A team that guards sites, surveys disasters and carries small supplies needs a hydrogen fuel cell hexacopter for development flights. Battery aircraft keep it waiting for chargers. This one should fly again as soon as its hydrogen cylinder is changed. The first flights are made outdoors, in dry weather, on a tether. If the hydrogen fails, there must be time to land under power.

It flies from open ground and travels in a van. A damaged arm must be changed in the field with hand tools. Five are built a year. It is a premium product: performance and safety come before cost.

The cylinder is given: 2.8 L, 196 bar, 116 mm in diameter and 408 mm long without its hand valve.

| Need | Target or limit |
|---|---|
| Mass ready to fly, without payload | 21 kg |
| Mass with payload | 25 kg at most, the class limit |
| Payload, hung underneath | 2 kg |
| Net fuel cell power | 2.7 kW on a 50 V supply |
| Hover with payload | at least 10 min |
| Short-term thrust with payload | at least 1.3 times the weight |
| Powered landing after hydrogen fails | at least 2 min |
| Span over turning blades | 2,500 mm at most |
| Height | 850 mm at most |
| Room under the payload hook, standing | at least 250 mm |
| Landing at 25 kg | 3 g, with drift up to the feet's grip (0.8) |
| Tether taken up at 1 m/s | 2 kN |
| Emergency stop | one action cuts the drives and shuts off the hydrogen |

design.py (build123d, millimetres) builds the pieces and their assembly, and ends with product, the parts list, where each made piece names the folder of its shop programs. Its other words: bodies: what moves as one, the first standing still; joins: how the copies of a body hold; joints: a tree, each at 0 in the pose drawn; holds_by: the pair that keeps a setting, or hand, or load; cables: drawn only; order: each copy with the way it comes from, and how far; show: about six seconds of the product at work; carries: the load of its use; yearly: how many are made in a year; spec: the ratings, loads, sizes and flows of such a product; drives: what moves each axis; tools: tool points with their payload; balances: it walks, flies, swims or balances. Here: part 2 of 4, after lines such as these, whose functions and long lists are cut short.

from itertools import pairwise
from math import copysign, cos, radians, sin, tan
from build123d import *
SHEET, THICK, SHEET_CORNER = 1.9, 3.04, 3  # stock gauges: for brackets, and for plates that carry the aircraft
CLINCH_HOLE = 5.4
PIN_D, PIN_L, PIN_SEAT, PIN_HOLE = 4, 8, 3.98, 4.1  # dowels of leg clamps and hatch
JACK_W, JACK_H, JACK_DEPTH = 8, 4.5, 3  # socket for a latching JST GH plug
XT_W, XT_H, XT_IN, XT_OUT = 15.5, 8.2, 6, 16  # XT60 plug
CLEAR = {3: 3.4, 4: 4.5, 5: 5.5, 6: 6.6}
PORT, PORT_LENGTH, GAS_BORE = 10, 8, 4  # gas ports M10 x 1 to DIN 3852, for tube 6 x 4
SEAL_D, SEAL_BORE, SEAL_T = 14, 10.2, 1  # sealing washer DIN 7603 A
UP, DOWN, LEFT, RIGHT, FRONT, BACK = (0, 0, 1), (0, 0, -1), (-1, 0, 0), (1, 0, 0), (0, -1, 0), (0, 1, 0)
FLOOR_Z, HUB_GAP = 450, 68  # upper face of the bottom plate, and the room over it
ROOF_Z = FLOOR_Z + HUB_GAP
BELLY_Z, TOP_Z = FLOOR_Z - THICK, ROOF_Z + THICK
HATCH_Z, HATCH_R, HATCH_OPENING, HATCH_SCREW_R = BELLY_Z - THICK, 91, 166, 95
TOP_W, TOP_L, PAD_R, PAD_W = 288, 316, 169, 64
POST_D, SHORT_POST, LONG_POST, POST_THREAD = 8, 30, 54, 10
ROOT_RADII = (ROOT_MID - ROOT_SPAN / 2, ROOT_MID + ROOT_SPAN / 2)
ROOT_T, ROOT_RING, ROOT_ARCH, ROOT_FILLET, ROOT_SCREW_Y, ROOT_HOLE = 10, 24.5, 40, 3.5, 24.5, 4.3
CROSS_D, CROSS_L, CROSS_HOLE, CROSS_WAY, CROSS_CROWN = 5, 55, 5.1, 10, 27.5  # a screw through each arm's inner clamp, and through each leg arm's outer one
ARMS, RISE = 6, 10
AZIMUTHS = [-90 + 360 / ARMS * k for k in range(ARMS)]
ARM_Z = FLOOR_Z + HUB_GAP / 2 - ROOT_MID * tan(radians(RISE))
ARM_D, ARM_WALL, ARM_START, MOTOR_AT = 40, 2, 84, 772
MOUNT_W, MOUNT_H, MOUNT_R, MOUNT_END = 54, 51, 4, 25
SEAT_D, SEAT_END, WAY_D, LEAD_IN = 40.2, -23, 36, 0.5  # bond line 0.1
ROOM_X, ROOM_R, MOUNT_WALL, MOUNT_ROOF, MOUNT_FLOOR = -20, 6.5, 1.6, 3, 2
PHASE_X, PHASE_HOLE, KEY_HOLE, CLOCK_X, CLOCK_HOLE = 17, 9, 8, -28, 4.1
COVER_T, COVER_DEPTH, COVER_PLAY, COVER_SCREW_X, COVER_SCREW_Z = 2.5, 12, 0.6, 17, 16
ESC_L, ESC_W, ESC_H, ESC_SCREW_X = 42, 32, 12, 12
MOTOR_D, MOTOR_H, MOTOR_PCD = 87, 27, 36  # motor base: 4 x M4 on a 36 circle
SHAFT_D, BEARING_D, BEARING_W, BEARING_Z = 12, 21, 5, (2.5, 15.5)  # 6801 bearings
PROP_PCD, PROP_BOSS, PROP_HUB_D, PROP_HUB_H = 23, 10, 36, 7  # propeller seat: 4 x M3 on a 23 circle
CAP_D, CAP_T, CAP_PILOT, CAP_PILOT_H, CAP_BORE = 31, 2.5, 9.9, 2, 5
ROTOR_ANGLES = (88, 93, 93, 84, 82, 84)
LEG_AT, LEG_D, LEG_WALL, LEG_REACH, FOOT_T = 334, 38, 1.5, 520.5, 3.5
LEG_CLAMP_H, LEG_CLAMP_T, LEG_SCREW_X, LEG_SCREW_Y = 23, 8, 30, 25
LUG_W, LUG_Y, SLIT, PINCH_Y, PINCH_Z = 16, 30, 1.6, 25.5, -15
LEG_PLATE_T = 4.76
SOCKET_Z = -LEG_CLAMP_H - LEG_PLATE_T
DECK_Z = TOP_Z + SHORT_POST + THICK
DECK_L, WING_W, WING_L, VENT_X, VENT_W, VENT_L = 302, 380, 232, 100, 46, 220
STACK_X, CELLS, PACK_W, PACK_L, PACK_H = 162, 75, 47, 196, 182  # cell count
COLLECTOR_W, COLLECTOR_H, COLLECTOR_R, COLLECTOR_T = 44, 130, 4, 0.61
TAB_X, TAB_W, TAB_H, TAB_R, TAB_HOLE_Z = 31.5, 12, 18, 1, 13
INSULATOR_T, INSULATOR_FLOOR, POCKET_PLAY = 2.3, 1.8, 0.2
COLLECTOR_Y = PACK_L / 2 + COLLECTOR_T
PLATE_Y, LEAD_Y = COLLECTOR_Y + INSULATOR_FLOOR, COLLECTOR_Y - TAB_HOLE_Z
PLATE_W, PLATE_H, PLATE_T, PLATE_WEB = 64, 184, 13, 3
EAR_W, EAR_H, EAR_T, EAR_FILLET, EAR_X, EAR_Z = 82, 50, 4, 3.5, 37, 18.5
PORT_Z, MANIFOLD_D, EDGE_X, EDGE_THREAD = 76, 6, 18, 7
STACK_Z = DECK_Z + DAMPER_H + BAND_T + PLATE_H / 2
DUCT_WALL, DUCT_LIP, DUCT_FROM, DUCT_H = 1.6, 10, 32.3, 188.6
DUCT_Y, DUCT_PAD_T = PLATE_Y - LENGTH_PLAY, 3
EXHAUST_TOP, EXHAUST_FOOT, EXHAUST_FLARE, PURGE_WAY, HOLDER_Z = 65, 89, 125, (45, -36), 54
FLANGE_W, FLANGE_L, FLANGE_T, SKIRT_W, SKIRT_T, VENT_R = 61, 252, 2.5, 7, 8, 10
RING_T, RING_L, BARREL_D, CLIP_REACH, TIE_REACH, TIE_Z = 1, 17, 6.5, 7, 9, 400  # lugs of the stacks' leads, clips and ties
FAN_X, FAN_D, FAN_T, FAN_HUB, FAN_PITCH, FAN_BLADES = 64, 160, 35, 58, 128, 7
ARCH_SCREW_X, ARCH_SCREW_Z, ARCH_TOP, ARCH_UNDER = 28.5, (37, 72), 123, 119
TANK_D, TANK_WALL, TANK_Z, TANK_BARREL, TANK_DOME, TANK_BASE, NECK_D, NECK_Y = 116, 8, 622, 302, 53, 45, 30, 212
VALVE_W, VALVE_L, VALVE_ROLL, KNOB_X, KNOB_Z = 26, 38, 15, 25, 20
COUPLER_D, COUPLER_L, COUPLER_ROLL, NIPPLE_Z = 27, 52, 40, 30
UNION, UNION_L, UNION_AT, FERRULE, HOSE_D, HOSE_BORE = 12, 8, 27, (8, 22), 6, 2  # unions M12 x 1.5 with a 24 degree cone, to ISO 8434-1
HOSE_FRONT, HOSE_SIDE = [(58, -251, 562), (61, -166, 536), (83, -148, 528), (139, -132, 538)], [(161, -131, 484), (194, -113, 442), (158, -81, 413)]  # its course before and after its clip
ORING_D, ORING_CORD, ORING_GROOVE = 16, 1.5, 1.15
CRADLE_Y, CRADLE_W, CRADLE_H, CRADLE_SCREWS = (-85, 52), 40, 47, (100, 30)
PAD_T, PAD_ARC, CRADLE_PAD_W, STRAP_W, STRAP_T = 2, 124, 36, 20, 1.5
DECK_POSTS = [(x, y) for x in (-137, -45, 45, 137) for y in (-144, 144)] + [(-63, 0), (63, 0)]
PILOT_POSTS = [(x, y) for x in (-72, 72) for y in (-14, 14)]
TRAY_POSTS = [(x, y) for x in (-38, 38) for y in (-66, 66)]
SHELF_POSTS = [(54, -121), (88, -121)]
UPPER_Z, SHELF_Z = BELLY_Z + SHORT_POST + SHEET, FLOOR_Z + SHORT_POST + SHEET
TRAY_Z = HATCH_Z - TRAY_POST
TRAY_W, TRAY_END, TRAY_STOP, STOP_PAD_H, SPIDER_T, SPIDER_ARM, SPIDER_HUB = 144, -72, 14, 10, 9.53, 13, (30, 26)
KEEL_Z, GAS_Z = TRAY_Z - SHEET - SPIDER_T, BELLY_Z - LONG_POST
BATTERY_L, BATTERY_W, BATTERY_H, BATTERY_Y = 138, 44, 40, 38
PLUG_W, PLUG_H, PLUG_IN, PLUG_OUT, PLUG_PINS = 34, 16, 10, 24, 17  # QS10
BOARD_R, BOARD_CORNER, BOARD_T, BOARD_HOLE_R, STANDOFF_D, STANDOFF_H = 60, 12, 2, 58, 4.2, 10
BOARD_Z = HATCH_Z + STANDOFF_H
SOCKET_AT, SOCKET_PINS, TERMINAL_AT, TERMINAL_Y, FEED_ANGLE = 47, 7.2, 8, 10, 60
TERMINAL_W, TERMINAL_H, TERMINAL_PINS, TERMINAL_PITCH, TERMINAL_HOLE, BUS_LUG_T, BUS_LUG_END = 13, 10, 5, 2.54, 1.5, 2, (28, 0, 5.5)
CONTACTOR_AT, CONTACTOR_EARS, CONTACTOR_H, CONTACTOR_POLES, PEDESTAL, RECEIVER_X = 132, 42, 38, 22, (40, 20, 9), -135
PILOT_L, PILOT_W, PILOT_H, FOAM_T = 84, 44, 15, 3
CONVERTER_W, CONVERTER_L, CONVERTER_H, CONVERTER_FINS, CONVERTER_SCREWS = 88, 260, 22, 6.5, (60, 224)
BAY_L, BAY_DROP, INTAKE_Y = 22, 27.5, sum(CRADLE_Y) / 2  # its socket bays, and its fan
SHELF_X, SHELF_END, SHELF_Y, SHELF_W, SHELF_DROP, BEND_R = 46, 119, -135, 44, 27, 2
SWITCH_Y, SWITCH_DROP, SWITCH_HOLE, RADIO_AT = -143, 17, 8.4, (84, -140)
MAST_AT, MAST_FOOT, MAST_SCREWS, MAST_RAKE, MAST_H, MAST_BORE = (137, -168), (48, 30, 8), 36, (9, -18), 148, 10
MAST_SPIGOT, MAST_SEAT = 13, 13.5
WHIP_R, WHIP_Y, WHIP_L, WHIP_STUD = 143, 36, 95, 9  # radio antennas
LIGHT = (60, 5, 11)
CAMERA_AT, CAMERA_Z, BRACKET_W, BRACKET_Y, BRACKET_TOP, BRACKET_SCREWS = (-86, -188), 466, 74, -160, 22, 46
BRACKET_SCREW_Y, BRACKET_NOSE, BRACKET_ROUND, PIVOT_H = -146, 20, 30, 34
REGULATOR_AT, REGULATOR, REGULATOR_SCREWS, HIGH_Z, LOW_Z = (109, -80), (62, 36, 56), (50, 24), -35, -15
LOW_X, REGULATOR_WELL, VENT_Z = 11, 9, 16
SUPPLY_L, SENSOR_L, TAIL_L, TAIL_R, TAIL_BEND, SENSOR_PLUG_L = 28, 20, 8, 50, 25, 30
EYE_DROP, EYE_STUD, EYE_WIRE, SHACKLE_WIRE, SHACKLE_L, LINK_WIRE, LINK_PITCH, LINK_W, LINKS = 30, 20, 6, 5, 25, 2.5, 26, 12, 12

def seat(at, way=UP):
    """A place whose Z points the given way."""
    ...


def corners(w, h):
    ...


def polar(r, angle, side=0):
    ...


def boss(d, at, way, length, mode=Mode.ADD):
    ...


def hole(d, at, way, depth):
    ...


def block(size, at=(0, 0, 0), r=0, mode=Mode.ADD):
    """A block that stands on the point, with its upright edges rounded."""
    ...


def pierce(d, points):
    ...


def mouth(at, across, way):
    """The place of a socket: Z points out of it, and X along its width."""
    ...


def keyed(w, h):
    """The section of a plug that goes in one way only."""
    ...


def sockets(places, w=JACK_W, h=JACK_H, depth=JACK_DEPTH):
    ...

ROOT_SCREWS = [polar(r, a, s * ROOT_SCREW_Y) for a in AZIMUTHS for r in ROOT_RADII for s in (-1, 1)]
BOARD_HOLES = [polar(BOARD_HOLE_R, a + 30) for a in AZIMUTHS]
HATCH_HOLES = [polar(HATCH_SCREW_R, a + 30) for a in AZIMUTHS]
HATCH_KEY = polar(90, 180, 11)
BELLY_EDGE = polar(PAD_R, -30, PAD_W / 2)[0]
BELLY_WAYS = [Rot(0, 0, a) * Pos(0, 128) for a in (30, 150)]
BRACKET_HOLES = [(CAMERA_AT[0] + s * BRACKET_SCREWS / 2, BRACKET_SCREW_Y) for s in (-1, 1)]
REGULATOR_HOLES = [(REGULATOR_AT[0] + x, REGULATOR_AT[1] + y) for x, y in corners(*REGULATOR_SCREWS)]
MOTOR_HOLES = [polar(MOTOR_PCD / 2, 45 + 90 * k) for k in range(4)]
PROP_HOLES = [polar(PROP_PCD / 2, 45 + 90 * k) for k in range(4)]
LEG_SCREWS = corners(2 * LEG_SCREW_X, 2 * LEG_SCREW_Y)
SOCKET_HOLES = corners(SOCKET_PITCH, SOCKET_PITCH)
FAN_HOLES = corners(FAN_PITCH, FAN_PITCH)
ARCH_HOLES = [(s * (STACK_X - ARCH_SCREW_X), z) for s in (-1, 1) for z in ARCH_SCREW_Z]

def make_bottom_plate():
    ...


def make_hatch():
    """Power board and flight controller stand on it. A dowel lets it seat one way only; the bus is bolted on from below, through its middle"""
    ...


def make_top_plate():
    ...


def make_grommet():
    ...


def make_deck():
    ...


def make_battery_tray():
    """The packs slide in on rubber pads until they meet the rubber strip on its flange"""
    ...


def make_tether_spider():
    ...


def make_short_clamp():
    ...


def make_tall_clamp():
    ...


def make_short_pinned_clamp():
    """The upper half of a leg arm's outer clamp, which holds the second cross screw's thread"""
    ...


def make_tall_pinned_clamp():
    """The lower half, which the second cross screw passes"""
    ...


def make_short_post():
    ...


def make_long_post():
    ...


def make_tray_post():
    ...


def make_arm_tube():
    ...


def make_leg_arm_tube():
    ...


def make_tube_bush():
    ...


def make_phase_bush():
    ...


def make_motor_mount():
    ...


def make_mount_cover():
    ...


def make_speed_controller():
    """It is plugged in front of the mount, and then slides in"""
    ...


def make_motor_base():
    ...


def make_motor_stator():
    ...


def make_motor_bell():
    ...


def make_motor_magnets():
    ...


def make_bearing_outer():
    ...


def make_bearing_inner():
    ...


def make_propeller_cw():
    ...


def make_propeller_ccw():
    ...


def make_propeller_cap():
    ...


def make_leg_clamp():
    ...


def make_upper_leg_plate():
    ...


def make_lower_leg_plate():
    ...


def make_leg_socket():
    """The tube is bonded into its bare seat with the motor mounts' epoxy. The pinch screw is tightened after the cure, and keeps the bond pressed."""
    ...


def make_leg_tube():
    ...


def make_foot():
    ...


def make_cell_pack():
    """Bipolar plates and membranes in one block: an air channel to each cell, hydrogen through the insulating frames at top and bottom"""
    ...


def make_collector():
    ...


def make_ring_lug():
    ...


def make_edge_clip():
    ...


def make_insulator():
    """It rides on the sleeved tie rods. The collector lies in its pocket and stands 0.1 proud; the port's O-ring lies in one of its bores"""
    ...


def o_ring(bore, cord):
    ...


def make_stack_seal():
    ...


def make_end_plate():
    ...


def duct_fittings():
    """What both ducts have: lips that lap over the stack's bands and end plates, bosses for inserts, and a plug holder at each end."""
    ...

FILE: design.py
def fan_duct_body(wall):
    """From the stack's oblong to an octagon round the fan."""
    rows = ((DUCT_FROM, DUCT_Y, DUCT_H / 2, 3, 3), (EAR_W / 2 + 2, DUCT_Y, DUCT_H / 2, 3, 3), (FAN_X - 1.5 * wall, 98, 85, 36, 44))
    with BuildPart() as body:
        for k, (x, y, z, cut_y, cut_z) in enumerate(rows):
            y, z, lean = y - wall, z - wall, wall * (k == 2)
            with BuildSketch(Plane.YZ.offset(x - wall * (k == 1))):
                half = [(y - cut_y - lean, -z), (y, cut_z + lean - z), (y, z - cut_z - lean), (y - cut_y - lean, z)]
                Polygon(*half, *[(-a, -b) for a, b in half], align=None)
        loft(ruled=True)
    return body.part


def make_fan_duct():
    with BuildPart() as duct:
        add(fan_duct_body(0))
        add(fan_duct_body(DUCT_WALL), mode=Mode.SUBTRACT)
        hole(FAN_D - 7, (FAN_X, 0, 0), LEFT, 4)
        duct_fittings()
        for s in (-1, 1):  # the stack's terminals lie in the dry intake air, and their leads leave by these notches
            block((2 * (EAR_X + 1.5), 9, 4), (0, s * (LEAD_Y - 1.5), -DUCT_H / 2 - 1), r=3, mode=Mode.SUBTRACT)
        for y, z in FAN_HOLES:
            boss(11, (FAN_X, y, z), LEFT, 9.5)
            hole(5, (FAN_X, y, z), LEFT, 7.5)
    return duct.part


def make_fan_frame():  # open, with no guard: it lies inside the ring of rotors
    with BuildPart() as frame:
        with BuildSketch():
            Circle(FAN_D / 2)
            with PolarLocations(FAN_D / 2 + 3, 4, 45):
                Rectangle(12, 5)
            with Locations(*FAN_HOLES):
                Circle(5)
            Circle(FAN_D / 2 - 3, mode=Mode.SUBTRACT)
            pierce(CLEAR[4], FAN_HOLES)
        extrude(amount=FAN_T)
        with BuildSketch(Plane.XY.offset(FAN_T)):
            Circle(FAN_HUB / 2)
            with PolarLocations(FAN_D / 4, 3, 10):
                Rectangle(FAN_D / 2 - 3, 3)
        extrude(amount=-3)
        hole(FAN_HUB - 14, (0, 0, FAN_T), DOWN, 1)
        boss(40, (0, 0, FAN_T - 3), DOWN, 20)  # stator of the hub motor
        hole(6, (0, 0, 0), UP, FAN_T - 5)
    return frame.part


def make_fan_rotor():
    with BuildPart() as vane:
        for radius, chord, angle in ((FAN_HUB / 2 - 4, 28, 52), (FAN_D / 2 - 8, 48, 26)):
            with BuildSketch(Plane.YZ.offset(radius)):
                with Locations((0, FAN_T / 2)):
                    Rectangle(chord, 1.6, rotation=angle)
        loft()
    with BuildPart() as rotor:
        boss(FAN_HUB, (0, 0, 4), UP, FAN_T - 8)
        with PolarLocations(0, FAN_BLADES):
            add(vane.part)
        hole(41, (0, 0, FAN_T - 23.05), UP, FAN_T)
        boss(5.95, (0, 0, 5), UP, FAN_T - 11)
    return rotor.part


def make_arch():
    end, low, high = STACK_X - ARCH_SCREW_X + 6, ARCH_SCREW_Z[0] - 7, ARCH_SCREW_Z[1] + 5
    with BuildPart() as arch:
        with BuildSketch() as face:
            half = [(end - 11, low), (end, low), (end, high)]
            Polygon((0, ARCH_UNDER), *half, (0, ARCH_TOP), *[(-x, z) for x, z in half[::-1]], align=None)
            fillet(face.vertices().sort_by_distance((0, ARCH_UNDER))[0], 100)
            fillet(face.vertices().sort_by(Axis.Y)[-1], 150)
            fillet(face.vertices().filter_by(lambda v: abs(v.X) > end - 12), 4)
            for s in (-1, 1):
                with BuildSketch(mode=Mode.SUBTRACT) as window:
                    Polygon(*[(s * (end - 11), low + 11), (s * (end - 11), high - 7), (s * 52, 95)][::s], align=None)
                    fillet(window.vertices().sort_by(Axis.Y)[-1], 5)
                    fillet(window.vertices().filter_by(lambda v: abs(v.X) > end - 12), 3)
            pierce(CLEAR[3], ARCH_HOLES)
        extrude(amount=THICK)
    return arch.part


def port_stud():
    boss(PORT, (0, 0, 0), DOWN, PORT_LENGTH)


def make_port_seal():
    with BuildPart() as washer:
        boss(SEAL_D, (0, 0, 0), DOWN, SEAL_T)
        hole(SEAL_BORE, (0, 0, 0), DOWN, SEAL_T)
    return washer.part


def make_purge_valve():
    with BuildPart() as valve:
        block((42, 26, 16), (6, 0, 0), r=2)
        for z in (6, 11):  # seams of the coil's casing
            with BuildSketch(Plane((6, 0, z))):
                Rectangle(44, 28)
                RectangleRounded(41, 25, 1.5, mode=Mode.SUBTRACT)
            extrude(amount=0.8, mode=Mode.SUBTRACT)
        block((10, 12, 9), (30.5, 0, 4))  # outlet, and the coil's keyed plug
        port_stud()
        hole(GAS_BORE, (0, 0, 10), DOWN, 10 + PORT_LENGTH)
        hole(2.5, (0, 0, 8), RIGHT, 36)
    return valve.part


def make_thermistor():
    with BuildPart() as plug:
        block((6.5, 9, 16), r=1.5)
    return plug.part


def make_elbow():
    with BuildPart() as elbow:
        with BuildSketch():
            RegularPolygon(7, 6, major_radius=False)
        extrude(amount=4)
        block((12, 12, 12), (0, 0, 4), r=3)
        boss(10, (0, 0, 10), BACK, 20)
        port_stud()
        hole(GAS_BORE, (0, 0, 12), DOWN, 12 + PORT_LENGTH)
        hole(GAS_BORE - 0.5, (0, 0, 10), BACK, 20)
    return elbow.part


def make_beacon():
    with BuildPart() as beacon:
        block((28, 44, 13), r=5)
        fillet(beacon.edges().group_by(Axis.Z)[-1], 3)
        block((18, 2, 5), (0, -22, 3), mode=Mode.SUBTRACT)
    return beacon.part


# ---------------------------------------------------------------- hydrogen supply

def tank_section(wall):
    r, half = TANK_D / 2 - wall, TANK_BARREL / 2
    with BuildSketch(Plane.XZ) as section:
        Rectangle(2 * r, TANK_BARREL)
        for z, depth in ((half, TANK_DOME), (-half, TANK_BASE)):
            with Locations((0, z)):
                Ellipse(r, depth - wall)
        Rectangle(TANK_D, 3 * NECK_Y, align=(Align.MIN, Align.CENTER), mode=Mode.INTERSECT)
    return section.sketch


def make_cylinder():
    with BuildPart() as tank:
        revolve(tank_section(0), Axis.Z)
        boss(NECK_D, (0, 0, NECK_Y), DOWN, 14)
        revolve(tank_section(TANK_WALL), Axis.Z, mode=Mode.SUBTRACT)
        hole(18, (0, 0, NECK_Y), DOWN, 25)  # neck thread M18 x 1.5
    return tank.part


def make_cylinder_valve():
    with BuildPart() as valve:
        block((VALVE_W, VALVE_W, VALVE_L), r=4)
        block((14, 14, 26), (4, VALVE_W / 2 + 3, 4), r=2)  # burst disc
        boss(21, (0, 0, KNOB_Z), LEFT, KNOB_X)
        boss(18, (0, 0, 0), DOWN, 15)
        boss(14, (0, 0, VALVE_L), UP, 10)
        hole(GAS_BORE, (0, 0, -15), UP, VALVE_L + 25)
        hole(8, (-KNOB_X, 0, KNOB_Z), RIGHT, 18)
    return valve.part


def make_valve_knob():
    with BuildPart() as knob:
        with BuildSketch() as grip:
            RegularPolygon(13, 6)
            fillet(grip.vertices(), 3)
        extrude(amount=16)
        chamfer(knob.edges().group_by(Axis.Z)[-1], 1.5)
        boss(7.95, (0, 0, 0), DOWN, 17)
    return knob.part


def make_coupler():
    with BuildPart() as coupler:
        boss(COUPLER_D, (0, 0, 0), UP, COUPLER_L)
        chamfer(coupler.edges().group_by(Axis.Z)[-1], 1.5)
        with BuildSketch():
            RegularPolygon(15, 6, major_radius=False)
        extrude(amount=12)
        hole(COUPLER_D - 7, (0, 0, COUPLER_L), DOWN, 1)
        with BuildSketch(Plane.YZ):
            with Locations((0, NIPPLE_Z)):
                RegularPolygon(7, 6, major_radius=False)
        extrude(amount=UNION_AT - UNION_L - 2)
        boss(UNION, (0, 0, NIPPLE_Z), RIGHT, UNION_AT)
        hole(14, (0, 0, 0), UP, 11)
        with BuildSketch():
            Circle(ORING_D / 2 + ORING_CORD + 0.1)
            Circle(ORING_D / 2 - 0.4, mode=Mode.SUBTRACT)
        extrude(amount=ORING_GROOVE, mode=Mode.SUBTRACT)
        hole(GAS_BORE + 1, (0, 0, 0), UP, NIPPLE_Z + 4)
        hole(GAS_BORE, (0, 0, NIPPLE_Z), RIGHT, UNION_AT)
    return coupler.part


def make_coupler_seal():
    return o_ring(ORING_D, ORING_CORD)


def make_hose_end():
    """A swivel nut and the ferrule that is swaged on the hose, from the union's tip."""
    with BuildPart() as end:
        with BuildSketch(Plane.XY.offset(-UNION_L)):
            RegularPolygon(7, 6, major_radius=False)
        extrude(amount=UNION_L + 5)
        boss(HOSE_D + 3, (0, 0, 0), UP, FERRULE[1])
        chamfer(end.edges().group_by(Axis.Z)[-1], 0.8)
        hole(UNION, (0, 0, 0), DOWN, UNION_L)
        hole(HOSE_BORE, (0, 0, 0), UP, FERRULE[0])
        hole(HOSE_D, (0, 0, FERRULE[0]), UP, FERRULE[1])
    return end.part


def make_pressure_hose():
    start, end = each(HOSE_ENDS, [Pos(0, 0, FERRULE[1])])
    stations = course(start, *HOSE_FRONT, eye(HOSE_CLIP[0], DOWN), *HOSE_SIDE, end)
    with BuildPart() as hose:
        with BuildLine() as path:
            for (a, leaves), (b, arrives) in pairwise(stations):
                reach = (b - a).length / 3
                Bezier(a, a + leaves * reach, b - arrives * reach, b)
        with BuildSketch(Plane(start)):
            Circle(HOSE_D / 2)
            Circle(HOSE_BORE / 2, mode=Mode.SUBTRACT)
        sweep(path=path.wire())
        for place in HOSE_ENDS:
            with BuildSketch(Plane(place).offset(FERRULE[0])):
                Circle(HOSE_D / 2)
                Circle(HOSE_BORE / 2, mode=Mode.SUBTRACT)
            extrude(amount=FERRULE[1] - FERRULE[0])
    return hose.part


def strap_loop(grow):
    """What a cylinder strap encloses, from the deck up: the cylinder and its cradle."""
    axis, under = TANK_Z - DECK_Z, STRAP_T + 1
    with BuildSketch(Plane.XZ) as loop:
        with Locations((0, under - grow)):
            Rectangle(TANK_D + 2 * grow, axis - under + grow, align=(Align.CENTER, Align.MIN))
        fillet(loop.vertices().group_by(Axis.Y)[0], 4 + grow)
        with Locations((0, axis)):
            Circle(TANK_D / 2 + grow)
    return loop.sketch


def make_cradle():
    axis = TANK_Z - DECK_Z
    with BuildPart() as cradle:
        with BuildSketch(Plane.XZ):
            Rectangle(TANK_D, CRADLE_H, align=(Align.CENTER, Align.MIN))
            pierce(TANK_D + 2 * PAD_T, [(0, axis)])
        extrude(amount=CRADLE_W / 2, both=True)
        with BuildSketch(Plane.XZ):  # windows between upright ribs
            with Locations(*[(s * x, 8) for s in (-1, 1) for x in (29, 40, 51)]):
                Rectangle(8, CRADLE_H, align=(Align.CENTER, Align.MIN))
            pierce(TANK_D + 2 * PAD_T + 7, [(0, axis)])
        extrude(amount=CRADLE_W / 2, both=True, mode=Mode.SUBTRACT)
        extrude(strap_loop(4) - strap_loop(0), STRAP_W / 2 + 0.5, both=True, mode=Mode.SUBTRACT)  # the strap's way
        for x, y in corners(*CRADLE_SCREWS):
            hole(4, (x, y, 0), UP, 5.5)
    return cradle.part


def make_cradle_pad():
    with BuildPart() as pad:
        with BuildSketch(Plane.YZ.rotated((0, -PAD_ARC / 2, 0))):
            with Locations((0, -TANK_D / 2 - PAD_T / 2)):
                Rectangle(CRADLE_PAD_W, PAD_T)
        revolve(axis=Axis.Y, revolution_arc=PAD_ARC)
    return pad.part


def make_cylinder_strap():
    with BuildPart() as strap:
        extrude(strap_loop(STRAP_T), STRAP_W / 2, both=True)
        block((9, STRAP_W + 8, 30), (-TANK_D / 2 - 5, 0, TANK_Z - DECK_Z - 8), r=3)  # cam buckle
        extrude(strap_loop(0), STRAP_W, both=True, mode=Mode.SUBTRACT)
    return strap.part


def make_regulator():
    w, d, h = REGULATOR
    with BuildPart() as body:
        block(REGULATOR, (0, 0, -h))
        chamfer(body.edges().filter_by(Axis.Y).group_by(Axis.Z)[0], 8)
        for at, way in REGULATOR_PORTS:
            hole(PORT, at, -Vector(way), PORT_LENGTH + 1)
        hole(GAS_BORE, (-w / 2, 0, HIGH_Z), RIGHT, w)
        hole(GAS_BORE - 1, (0, 0, HIGH_Z), FRONT, d / 2)
        hole(GAS_BORE, (0, 0, LOW_Z), BACK, d / 2)
        hole(GAS_BORE + 1, (-LOW_X - 3, 0, LOW_Z), RIGHT, 2 * LOW_X + 6)
        for s in (-1, 1):
            hole(GAS_BORE, (s * LOW_X, 0, 0), DOWN, -LOW_Z)
        hole(12, (0, 0, HIGH_Z - 5), UP, LOW_Z - HIGH_Z + 9)  # piston chamber
        for x, y in corners(*REGULATOR_SCREWS):
            hole(CLEAR[4], (x, y, 0), DOWN, h)
            hole(KEY_HOLE, (x, y, -h), UP, REGULATOR_WELL)
        hole(4, (5 - w / 2, -d / 2, HIGH_Z), BACK, 1)  # plug of a cross drilling
    return body.part


REGULATOR_PORTS = [((0, -REGULATOR[1] / 2, HIGH_Z), FRONT), ((-REGULATOR[0] / 2, 0, HIGH_Z), LEFT), ((REGULATOR[0] / 2, 0, HIGH_Z), RIGHT),  # 196 bar: gauge, sensor, inlet
                   ((0, REGULATOR[1] / 2, LOW_Z), BACK), ((-LOW_X, 0, 0), UP), ((LOW_X, 0, 0), UP)]  # 0.7 bar: outlet, feed sensor, relief valve


def make_inlet_tee():
    """The hose's union stands on it; the bleed valve under it empties the line before the cylinder is uncoupled."""
    with BuildPart() as tee:
        with BuildSketch():
            RegularPolygon(7, 6, major_radius=False)
        extrude(amount=3)
        block((16, 18, 16), (0, 0, 3), r=2)
        boss(UNION, (0, 0, 11), BACK, UNION_AT - UNION_L)
        boss(10, (0, 0, 11), FRONT, 13)
        with BuildSketch(Plane((0, -13, 11), RIGHT, FRONT)):
            RegularPolygon(7, 6, major_radius=False)
        extrude(amount=24)
        port_stud()
        hole(GAS_BORE, (0, 0, 13), DOWN, 13 + PORT_LENGTH)
        hole(GAS_BORE - 1, (0, UNION_AT, 11), FRONT, UNION_AT + 16)
    return tee.part


def make_relief_valve():
    with BuildPart() as valve:
        with BuildSketch():
            RegularPolygon(8, 6, major_radius=False)
        extrude(amount=5)
        boss(15, (0, 0, 0), UP, 34)
        chamfer(valve.edges().group_by(Axis.Z)[-1], 1.5)
        boss(9, (0, 0, VENT_Z), BACK, 14)
        port_stud()
        hole(GAS_BORE, (0, 0, 8), DOWN, 8 + PORT_LENGTH)  # up to its seat
        hole(GAS_BORE, (0, 0, VENT_Z), BACK, 14)
    return valve.part


def make_gauge():
    with BuildPart() as gauge:
        boss(40, (0, 0, 4), UP, 20)
        fillet(gauge.edges().filter_by(GeomType.CIRCLE), 1.5)
        block((14, 14, 4))
        port_stud()
        hole(35, (0, 0, 24), DOWN, 2.5)
        with BuildSketch(Plane.XY.offset(21.5)):
            with PolarLocations(14.5, 11, -45, 270, endpoint=True):
                Rectangle(3.5, 0.7)
        extrude(amount=-0.3, mode=Mode.SUBTRACT)
        with BuildSketch(Plane.XY.offset(21.5)):
            Circle(2.5)
            with PolarLocations(4, 1, 30):
                Rectangle(16, 1)
        extrude(amount=1.2)
    return gauge.part


def make_pressure_sensor():
    with BuildPart() as sensor:
        with BuildSketch():
            RegularPolygon(8, 6, major_radius=False)
        extrude(amount=5)
        boss(14, (0, 0, 0), UP, SENSOR_L)
        hole(4, (0, 0, SENSOR_L), DOWN, TAIL_L)  # the case is crimped on the lead
        port_stud()
    return sensor.part


TAIL_END = Pos(0, TAIL_R, TAIL_L) * Rot(-TAIL_BEND, 0, 0) * Pos(0, -TAIL_R, 0)


def make_sensor_plug():
    with BuildPart() as plug:
        boss(4, (0, 0, -TAIL_L), UP, 2 * TAIL_L)
        with BuildSketch(Plane.XY.offset(TAIL_L)):
            Circle(2)
        revolve(axis=Axis((0, TAIL_R, TAIL_L), LEFT), revolution_arc=TAIL_BEND)
        for w, h, length in ((13, 14, 16), (11, 12, SENSOR_PLUG_L)):
            with BuildSketch(Plane(TAIL_END)):
                RectangleRounded(w, h, 3)
            extrude(amount=length)
    return plug.part


def make_supply_valve():
    with BuildPart() as valve:
        block((22, 22, SUPPLY_L), r=2)
        boss(21, (0, 0, SUPPLY_L / 2), RIGHT, 40)
        port_stud()
        hole(PORT, (0, 0, SUPPLY_L), DOWN, PORT_LENGTH + 1)
        hole(GAS_BORE, (0, 0, SUPPLY_L), DOWN, SUPPLY_L + PORT_LENGTH)
    return valve.part


def make_branch():
    with BuildPart() as branch:
        block((24, 12, 20), r=5.5)
        port_stud()
        hole(GAS_BORE, (0, 0, 6), DOWN, 6 + PORT_LENGTH)
        block((17, 5, 4), (0, 0, 4), mode=Mode.SUBTRACT)
        for s in (-1, 1):
            hole(GAS_BORE, (s * 6, 0, 6), UP, 14)
    return branch.part


# ---------------------------------------------------------------- electrics and equipment

def board_outline():
    with BuildSketch() as outline:
        RegularPolygon(BOARD_R, ARMS, major_radius=False)
        fillet(outline.vertices(), BOARD_CORNER)
    return outline.sketch


def make_power_board():
    with BuildPart() as board:
        with BuildSketch():
            add(board_outline())
            pierce(3.2, BOARD_HOLES)
            pierce(2.7, [polar(SOCKET_AT, a, s * SOCKET_PINS / 2) for a in AZIMUTHS for s in (-1, 1)])
            with Locations(*[Rot(0, 0, FEED_ANGLE) * Pos(TERMINAL_AT, s * TERMINAL_Y) for s in (-1, 1)]):
                with GridLocations(TERMINAL_PITCH, TERMINAL_PITCH, TERMINAL_PINS, TERMINAL_PINS):
                    Circle(TERMINAL_HOLE / 2, mode=Mode.SUBTRACT)
        extrude(amount=BOARD_T)
    return board.part


def make_arm_socket():  # XT60 socket with its plug in it
    with BuildPart() as socket:
        block((26, XT_W, XT_H), (11, 0, 0))
        chamfer(socket.edges().filter_by(Axis.X).group_by(Axis.Y)[0], 2.5)
    return socket.part


def make_bus_terminal():
    with BuildPart() as terminal:
        block((TERMINAL_W, TERMINAL_W, TERMINAL_H))
        hole(6, (0, 0, 0), UP, TERMINAL_H)
    return terminal.part


def make_bus_lug():
    with BuildPart() as lug:
        with BuildSketch():
            with Locations((5, 0)):
                SlotOverall(22, 12)
            Circle(CLEAR[6] / 2, mode=Mode.SUBTRACT)
        extrude(amount=BUS_LUG_T)
        boss(10, BUS_LUG_END, LEFT, 17)
    return lug.part


def make_contactor():
    """Its two M6 poles face down, on a pedestal that passes through the bottom plate"""
    with BuildPart() as contactor:
        block((44, 30, CONTACTOR_H), r=6)
        block((12, CONTACTOR_EARS + 10, POST_THREAD), r=5)
        block(PEDESTAL, (0, 0, -PEDESTAL[2]), r=4)
        block((2, PEDESTAL[1], 7), (0, 0, -PEDESTAL[2] - 7))  # barrier between the poles
        sockets([COIL_JACK])
        for s in (-1, 1):
            hole(4, (0, s * CONTACTOR_EARS / 2, 0), UP, POST_THREAD)
            hole(6, (s * CONTACTOR_POLES / 2, 0, -PEDESTAL[2]), UP, TERMINAL_H)
    return contactor.part


COIL_JACK = mouth((-22, -5, CONTACTOR_H - 8), BACK, LEFT)
POWER_SOCKETS = [mouth((s * 19.5, CONVERTER_L / 2, -15.5), (s, 0, 0), BACK) for s in (1, -1)]  # bus, batteries
STACK_SOCKETS = [mouth((s * CONVERTER_W / 2, 119, -13.5), BACK, (s, 0, 0)) for s in (1, -1)]
MODULE_JACKS = [(-124, -14), (-114, -14), (-124, -22), (-114, -22)]  # y and z, on each side: purge valve, fan, air thermistor, stack thermistor
TAP_JACKS = [mouth((-CONVERTER_W / 2, y, -23), BACK, LEFT) for y in (124, 114)]
FRONT_JACKS = [mouth((x, -CONVERTER_L / 2, -14), RIGHT, FRONT) for x in (-32, -20, -8, 4, 16)]  # status light, CAN, power board, cylinder pressure, feed pressure
MOTOR_JACKS = [mouth((x, s * PILOT_W / 2, PILOT_H / 2), RIGHT, (0, s, 0)) for x, s in ((0, -1), (32, -1), (32, 1), (0, 1), (-32, 1), (-32, -1))]
PILOT_JACKS = [*[mouth((x, s * PILOT_W / 2, PILOT_H / 2), RIGHT, (0, s, 0)) for x, s in ((-16, 1), (-16, -1), (16, -1))],  # power board, CAN, telemetry
               *[mouth((s * PILOT_L / 2, 0, PILOT_H / 2), BACK, (s, 0, 0)) for s in (1, -1)]]  # satellite antenna, receiver


def make_converter():
    """It hangs under the deck, which roofs its fins. Its fan draws through the deck's window and blows to both ends"""
    with BuildPart() as case:
        block((CONVERTER_W, CONVERTER_L, CONVERTER_H), (0, 0, -CONVERTER_H), r=1)
        with BuildSketch():
            with GridLocations(5, 0, 17, 1):
                Rectangle(3.8, CONVERTER_L)
        extrude(amount=-CONVERTER_FINS, mode=Mode.SUBTRACT)
        hole(76, (0, INTAKE_Y, 0), DOWN, CONVERTER_FINS)
        boss(68, (0, INTAKE_Y, -CONVERTER_FINS), UP, CONVERTER_FINS + 2)  # the fan's housing, with its inlet
        with BuildSketch(Plane((0, INTAKE_Y, 2))):
            Circle(27)
            Circle(12, mode=Mode.SUBTRACT)
        extrude(amount=-CONVERTER_FINS, mode=Mode.SUBTRACT)
        for s in (-1, 1):
            block((CONVERTER_W, BAY_L, BAY_DROP - CONVERTER_H), (0, s * (CONVERTER_L - BAY_L) / 2, -BAY_DROP), r=1)
            sockets([mouth((s * CONVERTER_W / 2, y, z), BACK, (s, 0, 0)) for y, z in MODULE_JACKS])
        for x, y in corners(*CONVERTER_SCREWS):
            boss(9, (x, y, 0), DOWN, CONVERTER_FINS)
            hole(4, (x, y, 0), DOWN, POST_THREAD)
        sockets(POWER_SOCKETS, PLUG_W, PLUG_H, PLUG_IN)
        sockets(STACK_SOCKETS, XT_W, XT_H, XT_IN)
        sockets(TAP_JACKS + FRONT_JACKS)
    return case.part


def make_flight_controller():
    with BuildPart() as case:
        block((PILOT_L, PILOT_W, PILOT_H), r=3)
        sockets(MOTOR_JACKS + PILOT_JACKS)
    return case.part


def make_receiver():
    with BuildPart() as case:
        block((26, 46, 14), r=3)
    return case.part


def make_radio():
    with BuildPart() as case:
        block((50, 22, 15), r=2)
        for x in (-9, 0, 9):
            boss(6.5, (x, -11, 8), FRONT, 6)  # a capped test socket, and one for each antenna's coaxial lead
    return case.part


def make_radio_antenna():
    """A sleeve dipole that hangs under the hub, with its radiator below the plates and the batteries"""
    with BuildPart() as whip:
        with BuildSketch(Plane.XZ):
            Polygon((0, -WHIP_L), (2.5, -WHIP_L), (3.5, 1 - WHIP_L), (4, -20), (5, -18), (5, 0), (3, 0), (3, WHIP_STUD), (0, WHIP_STUD), align=None)
        revolve(axis=Axis.Z)
    return whip.part


def make_status_light():
    """A light bar on the top plate's front edge; its tongue is taped to the plate."""
    w, d, h = LIGHT
    with BuildPart() as bar:
        block(LIGHT, (0, -d / 2, 2 - h), r=1.5)
        block((w / 2, 15, 2), (0, 6.5, 0), r=1)
        block((w - 8, 1, h - 4), (0, -d, 4 - h), mode=Mode.SUBTRACT)
    return bar.part


def make_stop_switch():
    with BuildPart() as switch:
        boss(14, (0, 0, 5), UP, 11)
        fillet(switch.edges().group_by(Axis.Z)[-1], 3)
        boss(11, (0, 0, 0), UP, 5)
        boss(8, (0, 0, 0), DOWN, 16)
    return switch.part

def make_radio_shelf():
    with BuildPart() as shelf:
        with BuildSketch(Plane.XZ) as section:
            Polygon((SHELF_X, 0), (SHELF_X, -SHEET), (SHELF_END - SHEET, -SHEET), (SHELF_END - SHEET, -SHELF_DROP), (SHELF_END, -SHELF_DROP), (SHELF_END, 0), align=None)
            fillet(section.vertices().sort_by_distance((SHELF_END, 0))[0], BEND_R + SHEET)
            fillet(section.vertices().sort_by_distance((SHELF_END - SHEET, -SHEET))[0], BEND_R)
        extrude(amount=SHELF_W / 2, both=True)
        fillet(shelf.edges().filter_by(Axis.Z).group_by(Axis.X)[0] + shelf.edges().filter_by(Axis.X).group_by(Axis.Z)[0], SHEET_CORNER)
        for x, y in SHELF_POSTS:
            hole(CLEAR[4], (x, y - SHELF_Y, 0), DOWN, SHEET)
        hole(SWITCH_HOLE, (SHELF_END, SWITCH_Y - SHELF_Y, -SWITCH_DROP), LEFT, SHEET)
    return shelf.part


BATTERY_SOCKET = mouth((-BATTERY_L / 2, 0, BATTERY_H / 2), UP, LEFT)


def make_battery():
    with BuildPart() as pack:
        block((BATTERY_L, BATTERY_W, BATTERY_H))
        fillet(pack.edges().filter_by(Axis.X), 3)
        sockets([BATTERY_SOCKET], PLUG_W, PLUG_H, PLUG_IN)
    return pack.part


def keyed_plug(w, h, inside, outside):
    with BuildPart() as part:
        extrude(Pos(0, 0, -inside) * keyed(w, h), inside + outside)
        chamfer(part.edges().group_by(Axis.Z)[0], LEAD_IN)
    return part.part


def make_power_plug():
    return keyed_plug(PLUG_W, PLUG_H, PLUG_IN, PLUG_OUT)


def make_stack_plug():
    return keyed_plug(XT_W, XT_H, XT_IN, XT_OUT)


def make_battery_pad():
    with BuildPart() as pad:
        block((BATTERY_L - 8, BATTERY_W - 6, PAD_T), r=3)
    return pad.part


def make_stop_pad():
    with BuildPart() as pad:
        block((TRAY_W - 10, STOP_PAD_H, PAD_T), r=2)
    return pad.part


def make_battery_strap():
    with BuildPart() as strap:
        for grow, mode in ((STRAP_T, Mode.ADD), (0, Mode.SUBTRACT)):
            with BuildSketch(Plane.YZ) as loop:
                with Locations((0, (BATTERY_H - PAD_T - SHEET) / 2)):
                    Rectangle(BATTERY_W + 2 * grow, BATTERY_H + PAD_T + SHEET + 2 * grow)
                fillet(loop.vertices().group_by(Axis.Y)[-1], 3 + grow)
            extrude(amount=STRAP_W / 2, both=True, mode=mode)
    return strap.part


def mast_sections(rows):
    return [Pos(MAST_RAKE[0] * z / MAST_H, MAST_RAKE[1] * z / MAST_H, z) * Face(Wire.make_circle(d / 2)) for z, d in rows]


def make_mast():
    foot, seam = MAST_FOOT[2], MAST_H - 28
    with BuildPart() as mast:
        block(MAST_FOOT, r=3)
        chamfer(mast.edges().group_by(Axis.Z)[-1], 1)
        loft(mast_sections([(foot, 25), (foot + 5, 22), (seam - 1, 15), (seam, 13.5), (seam + 1, 15), (MAST_H - 16, 14), (MAST_H - 6, 18),
                            (MAST_H - 2.5, 44), (MAST_H, 44)]), ruled=True)
        loft(mast_sections([(0, MAST_BORE), (MAST_H, MAST_BORE)]), mode=Mode.SUBTRACT)  # the antenna's lead and its plug pass here
        boss(MAST_SPIGOT, (0, 0, 0), DOWN, THICK + 1)  # locates the mast, and keeps the lead off the plate's edge
        hole(MAST_BORE, (0, 0, 0), DOWN, THICK + 1)
        chamfer(mast.edges().group_by(Axis.Z)[0].sort_by(SortBy.RADIUS)[-1], LEAD_IN)
        for s in (-1, 1):
            hole(4, (s * MAST_SCREWS / 2, 0, 0), UP, 6.5)
    return mast.part


def make_antenna():
    with BuildPart() as disc:
        with BuildSketch(Plane.XZ):
            Polygon((0, 0), (27, 0), (31, 4), (31, 8), (29.5, 9), (27, 9), (26, 11), (0, 12), align=None)
        revolve(axis=Axis.Z)
    return disc.part


def make_camera_bracket():
    """From the middle of the camera's seat: a shelf, a web, and a flange under the top plate."""
    web, high = BRACKET_Y - CAMERA_AT[1], ROOF_Z - CAMERA_Z
    with BuildPart() as bracket:
        with BuildSketch(Plane.YZ) as section:
            Polygon((-BRACKET_NOSE, -SHEET), (web, -SHEET), (web, high - SHEET), (web + BRACKET_TOP, high - SHEET), (web + BRACKET_TOP, high),
                    (web - SHEET, high), (web - SHEET, 0), (-BRACKET_NOSE, 0), align=None)
            for at, r in (((web, -SHEET), BEND_R + SHEET), ((web - SHEET, high), BEND_R + SHEET), ((web, high - SHEET), BEND_R), ((web - SHEET, 0), BEND_R)):
                fillet(section.vertices().sort_by_distance(at)[0], r)
        extrude(amount=BRACKET_W / 2, both=True)
        fillet(bracket.edges().filter_by(Axis.Z).group_by(Axis.Y)[0], BRACKET_ROUND)
        fillet(bracket.edges().filter_by(Axis.Z).group_by(Axis.Y)[-1], SHEET_CORNER)
        hole(CLEAR[5], (0, 0, 0), DOWN, SHEET)
        for x, y in BRACKET_HOLES:
            hole(CLEAR[4], (x - CAMERA_AT[0], y - CAMERA_AT[1], high), DOWN, SHEET)
    return bracket.part


def fingers(places, reach):
    """Action camera fingers, 3 thick, about a pivot at the origin."""
    for x in places:
        with BuildSketch(Plane.YZ.offset(x)) as finger:
            Circle(7.5)
            with Locations((0, reach / 2)):
                Rectangle(15, abs(reach))
        extrude(finger.sketch, 1.5, both=True)


def make_camera_mount():
    with BuildPart() as mount:
        with BuildSketch(Plane.XZ):
            z = -PIVOT_H
            Polygon((0, z), (18, z), (18, z + 6), (13, z + 9), (13, z + 13), (15, z + 14), (15, z + 20), (12, z + 24), (0, z + 24), align=None)
        revolve(axis=Axis.Z)
        fingers((-6, 0, 6), -11)
        boss(12, (7.5, 0, 0), RIGHT, 5)
        hole(CLEAR[5], (4.5, 0, 0), LEFT, 12)
        hole(5, (4.5, 0, 0), RIGHT, 8)
        hole(5, (0, 0, -PIVOT_H), UP, POST_THREAD)
    return mount.part


def make_camera():
    with BuildPart() as camera:
        with BuildSketch(Plane.XZ):
            with Locations((0, 34)):
                RectangleRounded(66, 49, 7)
        extrude(amount=13, both=True)
        chamfer(camera.edges().filter_by(Plane.XZ), 1)
        with BuildSketch(Plane.XZ.offset(13)):  # the camera's face lies back in its frame
            with Locations((0, 34)):
                RectangleRounded(61, 44, 5)
        extrude(amount=-1, mode=Mode.SUBTRACT)
        with BuildSketch(Plane.XZ.offset(12)):
            with Locations((15, 40.5)):
                RectangleRounded(29, 29, 5)
        extrude(amount=8)
        hole(20, (15, -20, 40.5), BACK, 2)
        boss(11, (15, -18, 40.5), FRONT, 1.5)
        block((17, 1, 19), (-16, -12, 29), mode=Mode.SUBTRACT)  # status screen
        block((30, 22, 3), (12, 0, 58.5), r=3)  # latch
        block((14, 12, 1.5), (-18, 0, 58.5), r=3)  # shutter button
        fingers((-3, 3), 11)
        hole(CLEAR[5], (-5, 0, 0), RIGHT, 10)
    return camera.part


def make_eye_bolt():
    with BuildPart() as bolt:
        boss(18, (0, 0, 0), DOWN, 5)
        boss(12, (0, 0, 0), DOWN, EYE_DROP - 19)
        boss(6, (0, 0, 0), UP, EYE_STUD)
        with Locations((0, 0, 10 - EYE_DROP)):
            Torus(10, EYE_WIRE / 2, rotation=(0, 90, 0))
    return bolt.part


def make_shackle():
    r = 8.5
    with BuildPart() as shackle:
        with BuildLine(Plane.XZ) as bow:
            Line((r, 0), (r, SHACKLE_L - r))
            CenterArc((0, SHACKLE_L - r), r, 0, 180)
            Line((-r, SHACKLE_L - r), (-r, 0))
        with BuildSketch():
            with Locations((r, 0)):
                Circle(SHACKLE_WIRE / 2)
        sweep(path=bow.line)
        for s in (-1, 1):
            boss(10, (s * r - 3, 0, 0), RIGHT, 6)
        boss(SHACKLE_WIRE, (r + 4, 0, 0), LEFT, 2 * r + 10)
        block((8, 3, 8), (-r - 9, 0, -4), r=1)
    return shackle.part


def make_chain_link():
    with BuildSketch(Plane.YZ) as course:
        SlotOverall(LINK_PITCH + LINK_WIRE, LINK_W - LINK_WIRE, rotation=90)
    with BuildPart() as link:
        path = course.sketch.wire()
        with BuildSketch(Plane(origin=path @ 0, z_dir=path % 0)):
            Circle(LINK_WIRE / 2)
        sweep(path=path)
    return link.part


# ---------------------------------------------------------------- standard parts

def screw(kind, d, length):
    head, high, key = {("ISO4762", 3): (5.5, 3, 2.5), ("ISO4762", 4): (7, 4, 3), ("ISO4762", 5): (8.5, 5, 4), ("ISO7380", 3): (5.7, 1.65, 2),
                       ("ISO7380", 4): (7.6, 2.2, 2.5), ("ISO7380", 5): (9.5, 2.75, 3), ("ISO7380", 6): (10.5, 3.3, 4), ("TAPPING", 2.9): (5.5, 2.4, 2)}[kind, d]
    with BuildPart() as part:
        with BuildSketch(Plane.XZ):
            with BuildLine():
                land, flat = {"ISO4762": (0.9, 0.45), "ISO7380": (0.15, 0.22), "TAPPING": (0.46, 0.32)}[kind]
                Polyline((flat * head, high), (0, high), (0, -length), (0.38 * d, -length), (d / 2, 0.12 * d - length), (d / 2, 0), (head / 2, 0), (head / 2, land * high))
                RadiusArc((flat * head, high), (head / 2, land * high), head / 2)
            make_face()
        revolve(axis=Axis.Z)
        with BuildSketch(Plane.XY.offset(high)):
            RegularPolygon(key / 2, 6, major_radius=False)
        extrude(amount=-0.55 * high, mode=Mode.SUBTRACT)
    return part.part


def nut(d, flats, high, collar=0):
    with BuildPart() as part:
        with BuildSketch():
            RegularPolygon(flats / 2, 6, major_radius=False)
        extrude(amount=high)
        if collar:
            boss(0.9 * flats, (0, 0, high), UP, collar)
        hole(d, (0, 0, 0), UP, high + collar)
    return part.part


def clinch_nut():
    with BuildPart() as part:
        boss(7.9, (0, 0, 0), UP, 2)
        boss(CLINCH_HOLE, (0, 0, 0), DOWN, 0.9)
        hole(4, (0, 0, -1), UP, 3)
    return part.part


def rod(d, length, way=DOWN, bore=0):
    with BuildPart() as part:
        boss(d, (0, 0, 0), way, length)
        if bore:
            hole(bore, (0, 0, 0), way, length)
        else:
            chamfer(part.edges().filter_by(GeomType.CIRCLE), 0.1 * d)
    return part.part


# ---------------------------------------------------------------- places

def at(points, z, way=UP):
    return [seat((x, y, z), way) for x, y in points]


def each(frames, places):
    return [frame * place for frame in frames for place in places]


def jacks(frame, places):
    return [frame * place * IN_JACK for place in places]


def point(frame, *xyz):
    return tuple((frame * Pos(*xyz)).position)


def toward(frame, way):
    return tuple(Vector(point(frame, *way)) - frame.position)


def eye(clip, way=UP):
    """Where a line passes through an edge clip."""
    return seat(point(clip, CLIP_REACH, 0, -THICK / 2), way)


def course(*places):
    """Points and headings of a line from one socket to another, whose Z points out of each. It passes a place along the place's Z, and a bare point smoothly."""
    spots = [p.position if isinstance(p, Location) else Vector(p) for p in places]
    ways = [toward(p, UP) if isinstance(p, Location) else (b - a).normalized() + (c - b).normalized() for p, a, b, c in zip(places[1:], spots, spots[1:], spots[2:])]
    return [(spot, Vector(way).normalized()) for spot, way in zip(spots, [toward(places[0], UP), *ways, toward(places[-1], DOWN)])]


ARM = [Pos(0, 0, ARM_Z) * Rot(0, 0, a) * Rot(0, -RISE, 0) for a in AZIMUTHS]
INNER, OUTER = ([Rot(0, 0, a) * Pos(r, 0, ARM_Z + r * tan(radians(RISE))) for a in AZIMUTHS] for r in ROOT_RADII)
OVER, IN_JACK = Rot(0, 180, 0), Pos(0, 0, -JACK_DEPTH)
MOUNT = each(ARM, [Pos(MOTOR_AT, 0, 0)])
MOTOR = each(MOUNT, [Pos(0, 0, MOUNT_H / 2)])
ESC = each(MOUNT, [Pos(0, 0, MOUNT_FLOOR - MOUNT_H / 2)])
ROTOR = [motor * Rot(0, 0, angle) for motor, angle in zip(MOTOR, ROTOR_ANGLES)]
PROP = each(ROTOR, [Pos(0, 0, MOTOR_H)])
LEG = each(ARM[1::2], [Pos(LEG_AT, 0, 0)])
LEG_CLAMP = each(LEG, [turn * Pos(s * LEG_SCREW_X, 0, 0) for turn in (Pos(), OVER) for s in (1, -1)])
SOCKET = [leg * Pos(0, 0, SOCKET_Z) * Rot(0, 0, turn) for leg, turn in zip(LEG, (180, 0, 0))]

SIDES = (1, -1)
STACK = [Pos(s * STACK_X, 0, STACK_Z) for s in SIDES]
FAN_DUCT = [stack * Rot(0, 0, 90 - 90 * s) for stack, s in zip(STACK, SIDES)]
EXHAUST = each(FAN_DUCT, [Rot(0, 0, 180)])
FAN = each(FAN_DUCT, [Plane.YZ.offset(FAN_X).location])
END_PLATE = each(STACK, [Plane((0, e * PLATE_Y, 0), RIGHT, (0, e, 0)).location for e in (-1, 1)])  # front, rear
COLLECTOR = [stack * Plane((0, e * COLLECTOR_Y, 0), (s, 0, 0), (0, -e, 0)).location for stack, s in zip(STACK, SIDES) for e in (-1, 1)]
RING_LUG = [stack * Plane((s * TAB_X, e * LEAD_Y, 0), DOWN, (s, 0, 0)).location for stack, s in zip(STACK, SIDES) for e in (-1, 1)]
EDGE_CLIP = [Pos(s * WING_W / 2, e * LEAD_Y, DECK_Z) * Rot(0, 0, 90 - 90 * s) for s in SIDES for e in (-1, 1)]
SKIRT_Z = (DECK_Z + STACK_Z - DUCT_H / 2 - FLANGE_T - SKIRT_T) / 2  # drawn equally far into deck and flange
CONVERTER = Pos(0, 0, DECK_Z - THICK)
PURGE = [plate * Pos(0, -PORT_Z, PLATE_T + SEAL_T) * Rot(0, 0, 90 - 90 * s) for plate, s in zip(END_PLATE[::2], SIDES)]
INLET = each(END_PLATE[1::2], [Pos(0, -PORT_Z, PLATE_T + SEAL_T)])
DUCT_INSERTS = [seat((EAR_X, s * DUCT_Y, z), (0, s, 0)) for s, z in corners(2, 2 * EAR_Z)]
DUCT_PADS = [Plane((EAR_X, s * DUCT_Y, 0), RIGHT, (0, s, 0)).location for s in SIDES]
THERMISTOR = [stack * Pos(s * (EAR_X + 0.5), -PLATE_Y - 4.5, HOLDER_Z) for stack, s in zip(STACK, SIDES)]
ARCH = Plane((0, -PLATE_Y - PLATE_T, STACK_Z), RIGHT, FRONT).location
BEACON = FAN_DUCT[1] * Pos(26, -66, DUCT_H / 2) * Rot(0, 0, 180)

TANK = Plane((0, 0, TANK_Z), RIGHT, FRONT).location
VALVE = TANK * Pos(0, 0, NECK_Y) * Rot(0, 0, -VALVE_ROLL)
KNOB = VALVE * seat((-KNOB_X, 0, KNOB_Z), LEFT)
COUPLER = TANK * Pos(0, 0, NECK_Y + VALVE_L) * Rot(0, 0, -COUPLER_ROLL)
CRADLE = [Pos(0, y, DECK_Z) for y in CRADLE_Y]
GAS = Pos(*REGULATOR_AT, GAS_Z)
GAUGE, SENSOR, TEE, SUPPLY, FEED_SENSOR, RELIEF = (GAS * Plane(port, across, way).offset(SEAL_T).location
                                                   for (port, way), across in zip(REGULATOR_PORTS, (RIGHT, FRONT, BACK, RIGHT, RIGHT, RIGHT)))
BRANCH = SUPPLY * Pos(0, 0, SUPPLY_L + SEAL_T)
HOSE_ENDS = [COUPLER * seat((UNION_AT, 0, NIPPLE_Z), RIGHT), TEE * seat((0, UNION_AT - UNION_L, 11), BACK)]
HOSE_CLIP = [Pos(TOP_W / 2, -128, TOP_Z),  # pressure hose
             *[Rot(0, 0, a) * Pos(BELLY_EDGE, y, FLOOR_Z) for a, y in ((60, -44), (120, 44), (60, -31))],  # right feed, left feed and vent, on the bottom plate
             *[Pos(s * STACK_X, WING_L / 2, DECK_Z) * Rot(0, 0, 90) for s in SIDES], Pos(TOP_W / 2, 132, DECK_Z)]  # the same, on the deck
POST_CLIP = [Pos(x, y, TIE_Z) for x, y in TRAY_POSTS[::-2]]

BOARD = Pos(0, 0, BOARD_Z + BOARD_T)
FEED = Rot(0, 0, FEED_ANGLE)
CONTACTOR = FEED * Pos(CONTACTOR_AT, TERMINAL_Y, FLOOR_Z)
TERMINAL = [FEED * mouth((TERMINAL_AT, s * TERMINAL_Y, BOARD_Z), RIGHT, DOWN) for s in SIDES]  # plus, minus
BUS_LUG = each(TERMINAL, [Pos(0, 0, TERMINAL_H)]) + [CONTACTOR * mouth((s * CONTACTOR_POLES / 2, 0, -PEDESTAL[2]), (s, 0, 0), DOWN) for s in SIDES]
PILOT = Pos(0, 0, UPPER_Z + FOAM_T)
RADIO, RECEIVER = Pos(*RADIO_AT, SHELF_Z), Pos(RECEIVER_X, 0, FLOOR_Z)
STATUS = Pos(0, -PAD_R, TOP_Z)
SWITCH = seat((SHELF_END, SWITCH_Y, SHELF_Z - SWITCH_DROP), RIGHT)
MAST = Pos(*MAST_AT, TOP_Z)
CAMERA = Pos(*CAMERA_AT, CAMERA_Z + PIVOT_H)
BATTERY = [Pos(0, s * BATTERY_Y, TRAY_Z + PAD_T) for s in SIDES]
SHACKLE_Z = KEEL_Z - EYE_DROP + (EYE_WIRE + SHACKLE_WIRE) / 2 - SHACKLE_L
CHAIN = [Pos(0, 0, SHACKLE_Z + SHACKLE_WIRE / 2 - (k + 0.5) * LINK_PITCH) * Rot(0, 0, 90 * k) for k in range(LINKS)]

if __name__ == "__main__":
    def copies(piece, places):
        return [place * piece for place in places]

    button_m3, button_m4, cap_m4 = screw("ISO7380", 3, 8), screw("ISO7380", 4, 10), screw("ISO4762", 4, 8)
    locknut_m3, locknut_m4, insert_m3 = nut(3, 5.5, 2.4, 1.6), nut(4, 7, 3.2, 1.8), rod(4, 4, bore=3)
    dowel, tapping, power_plug = rod(PIN_D, PIN_L, UP), screw("TAPPING", 2.9, 9.5), make_power_plug()
    assembly = Compound(children=[
        Pos(0, 0, BELLY_Z) * make_bottom_plate(),  # Bottom plate-1
        Pos(0, 0, ROOF_Z) * make_top_plate(),  # Top plate-1
        *copies(make_grommet(), each([Pos(0, 0, BELLY_Z)], BELLY_WAYS)),  # Grommet
        Pos(0, 0, HATCH_Z) * make_hatch(),  # Hatch-1
        Pos(*HATCH_KEY, FLOOR_Z - PIN_L) * dowel,  # Hatch pin-1
        *copies(clinch_nut(), at(HATCH_HOLES, FLOOR_Z)),  # Hatch nut
        *copies(button_m4, at(HATCH_HOLES, HATCH_Z, DOWN)),  # Hatch screw
        Pos(0, 0, DECK_Z - THICK) * make_deck(),  # Deck-1
        Pos(0, 0, TRAY_Z - SHEET) * make_battery_tray(),  # Battery tray-1
        Pos(0, 0, KEEL_Z) * make_tether_spider(),  # Tether spider-1
        *copies(make_short_clamp(), INNER + each(OUTER[::2], [OVER])),  # Short clamp
        *copies(make_tall_clamp(), OUTER[::2] + each(INNER, [OVER])),  # Tall clamp
        *copies(make_short_pinned_clamp(), each(OUTER[1::2], [OVER])),  # Short pinned clamp
        *copies(make_tall_pinned_clamp(), OUTER[1::2]),  # Tall pinned clamp
        *copies(screw("ISO4762", CROSS_D, CROSS_L), each(INNER, at([(0, 0)], -ROOT_RING, DOWN)) + each(OUTER[1::2], at([(0, 0)], -CROSS_CROWN, DOWN))),  # Cross screw
        *copies(screw("ISO4762", 4, 80), at(ROOT_SCREWS, BELLY_Z, DOWN)),  # Hub screw
        *copies(locknut_m4, at(ROOT_SCREWS, TOP_Z)),  # Hub nut
        *copies(make_short_post(), at(DECK_POSTS, TOP_Z) + at(PILOT_POSTS, BELLY_Z) + at(SHELF_POSTS, FLOOR_Z)),  # Short post
        *copies(make_long_post(), at(REGULATOR_HOLES, GAS_Z)),  # Long post
        *copies(make_tray_post(), at(TRAY_POSTS, TRAY_Z)),  # Tray post
        *copies(button_m4, at(DECK_POSTS, ROOF_Z, DOWN) + at(DECK_POSTS, DECK_Z)),  # Deck screw
        *copies(button_m4, at(PILOT_POSTS, HATCH_Z, DOWN) + at(PILOT_POSTS, UPPER_Z) + at(SHELF_POSTS, BELLY_Z, DOWN) + at(SHELF_POSTS, SHELF_Z)),  # Shelf screw
        *copies(button_m4, at(TRAY_POSTS, BELLY_Z) + at(REGULATOR_HOLES, FLOOR_Z)),  # Post screw
        *copies(screw("ISO7380", 4, 20), at(TRAY_POSTS, KEEL_Z, DOWN)),  # Tray screw

        *copies(make_arm_tube(), ARM[::2]),  # Arm tube
        *copies(make_leg_arm_tube(), ARM[1::2]),  # Leg arm tube
        *copies(make_tube_bush(), each(ARM, [seat((ARM_START, 0, 0), RIGHT)])),  # Tube bush
        *copies(make_motor_mount(), MOUNT),  # Motor mount
        *copies(make_phase_bush(), each(MOTOR, [Pos(PHASE_X, 0, -MOUNT_ROOF)])),  # Phase bush
        *copies(rod(4, 6), each(MOUNT, at([(CLOCK_X, 0)], -ARM_D / 2 - 4.5, DOWN))),  # Clocking screw
        *copies(make_mount_cover(), each(MOUNT, [Pos(MOUNT_END, 0, 0)])),  # Mount cover
        *copies(tapping, each(MOUNT, [seat((COVER_SCREW_X, s * MOUNT_W / 2, z), (0, s, 0)) for s, z in corners(2, 2 * COVER_SCREW_Z)])),  # Cover screw
        *copies(make_speed_controller(), ESC),  # Speed controller
        *copies(button_m3, each(MOUNT, at([(-ESC_SCREW_X, 0), (ESC_SCREW_X, 0)], -MOUNT_H / 2, DOWN))),  # Controller screw
        *copies(make_motor_base(), MOTOR),  # Motor base
        *copies(make_motor_stator(), MOTOR),  # Motor stator
        *copies(make_bearing_outer(), each(MOTOR, [Pos(0, 0, z) for z in BEARING_Z])),  # Motor bearing outer ring
        *copies(make_bearing_inner(), each(ROTOR, [Pos(0, 0, z) for z in BEARING_Z])),  # Motor bearing inner ring
        *copies(make_motor_bell(), ROTOR),  # Motor bell
        *copies(make_motor_magnets(), ROTOR),  # Motor magnets
        *copies(cap_m4, each(MOTOR, at(MOTOR_HOLES, -MOUNT_ROOF, DOWN))),  # Motor screw
        *copies(make_propeller_cw(), PROP[::2]),  # Propeller CW
        *copies(make_propeller_ccw(), PROP[1::2]),  # Propeller CCW
        *copies(make_propeller_cap(), each(PROP, [Pos(0, 0, PROP_HUB_H)])),  # Propeller cap
        *copies(screw("ISO4762", 3, 14), each(PROP, at(PROP_HOLES, PROP_HUB_H + CAP_T))),  # Propeller screw

        *copies(make_leg_clamp(), LEG_CLAMP),  # Leg clamp
        *copies(dowel, each(LEG_CLAMP, [Pos(0, 0, -LEG_CLAMP_H)])),  # Leg pin
        *copies(make_upper_leg_plate(), each(LEG, [Pos(0, 0, LEG_CLAMP_H)])),  # Upper leg plate
        *copies(make_lower_leg_plate(), SOCKET),  # Lower leg plate
        *copies(screw("ISO4762", 3, 60), each(LEG, at(LEG_SCREWS, LEG_CLAMP_H + THICK))),  # Leg screw
        *copies(locknut_m3, each(LEG, at(LEG_SCREWS, SOCKET_Z, DOWN))),  # Leg nut
        *copies(make_leg_socket(), SOCKET),  # Leg socket
        *copies(screw("ISO4762", 3, 10), each(SOCKET, at(SOCKET_HOLES, LEG_PLATE_T))),  # Socket screw
        *copies(screw("ISO4762", 4, 16), each(SOCKET, [seat((LUG_W / 2 - LEAD_IN, PINCH_Y, PINCH_Z), RIGHT)])),  # Pinch screw
        *copies(make_leg_tube(), each(LEG, [Pos(0, 0, -LEG_REACH)])),  # Leg tube
        *copies(make_foot(), each(LEG, [Pos(0, 0, -LEG_REACH)])),  # Foot

        *copies(make_cell_pack(), STACK),  # Fuel cell stack
        *copies(make_collector(), COLLECTOR),  # Collector
        *copies(screw("ISO7380", 3, 6), each(RING_LUG, [Pos(0, 0, RING_T)])),  # Lug screw
        *copies(make_ring_lug(), RING_LUG),  # Ring lug
        *copies(locknut_m3, each(RING_LUG, at([(0, 0)], -COLLECTOR_T, DOWN))),  # Lug nut
        *copies(make_edge_clip(), EDGE_CLIP),  # Edge clip
        *copies(make_insulator(), each(COLLECTOR, [Pos(0, 0, -INSULATOR_FLOOR)])),  # Insulator
        *copies(make_stack_seal(), each(END_PLATE, [Pos(0, -PORT_Z, (PACK_L / 2 - PLATE_Y) / 2)])),  # Stack seal
        *copies(make_end_plate(), END_PLATE),  # End plate
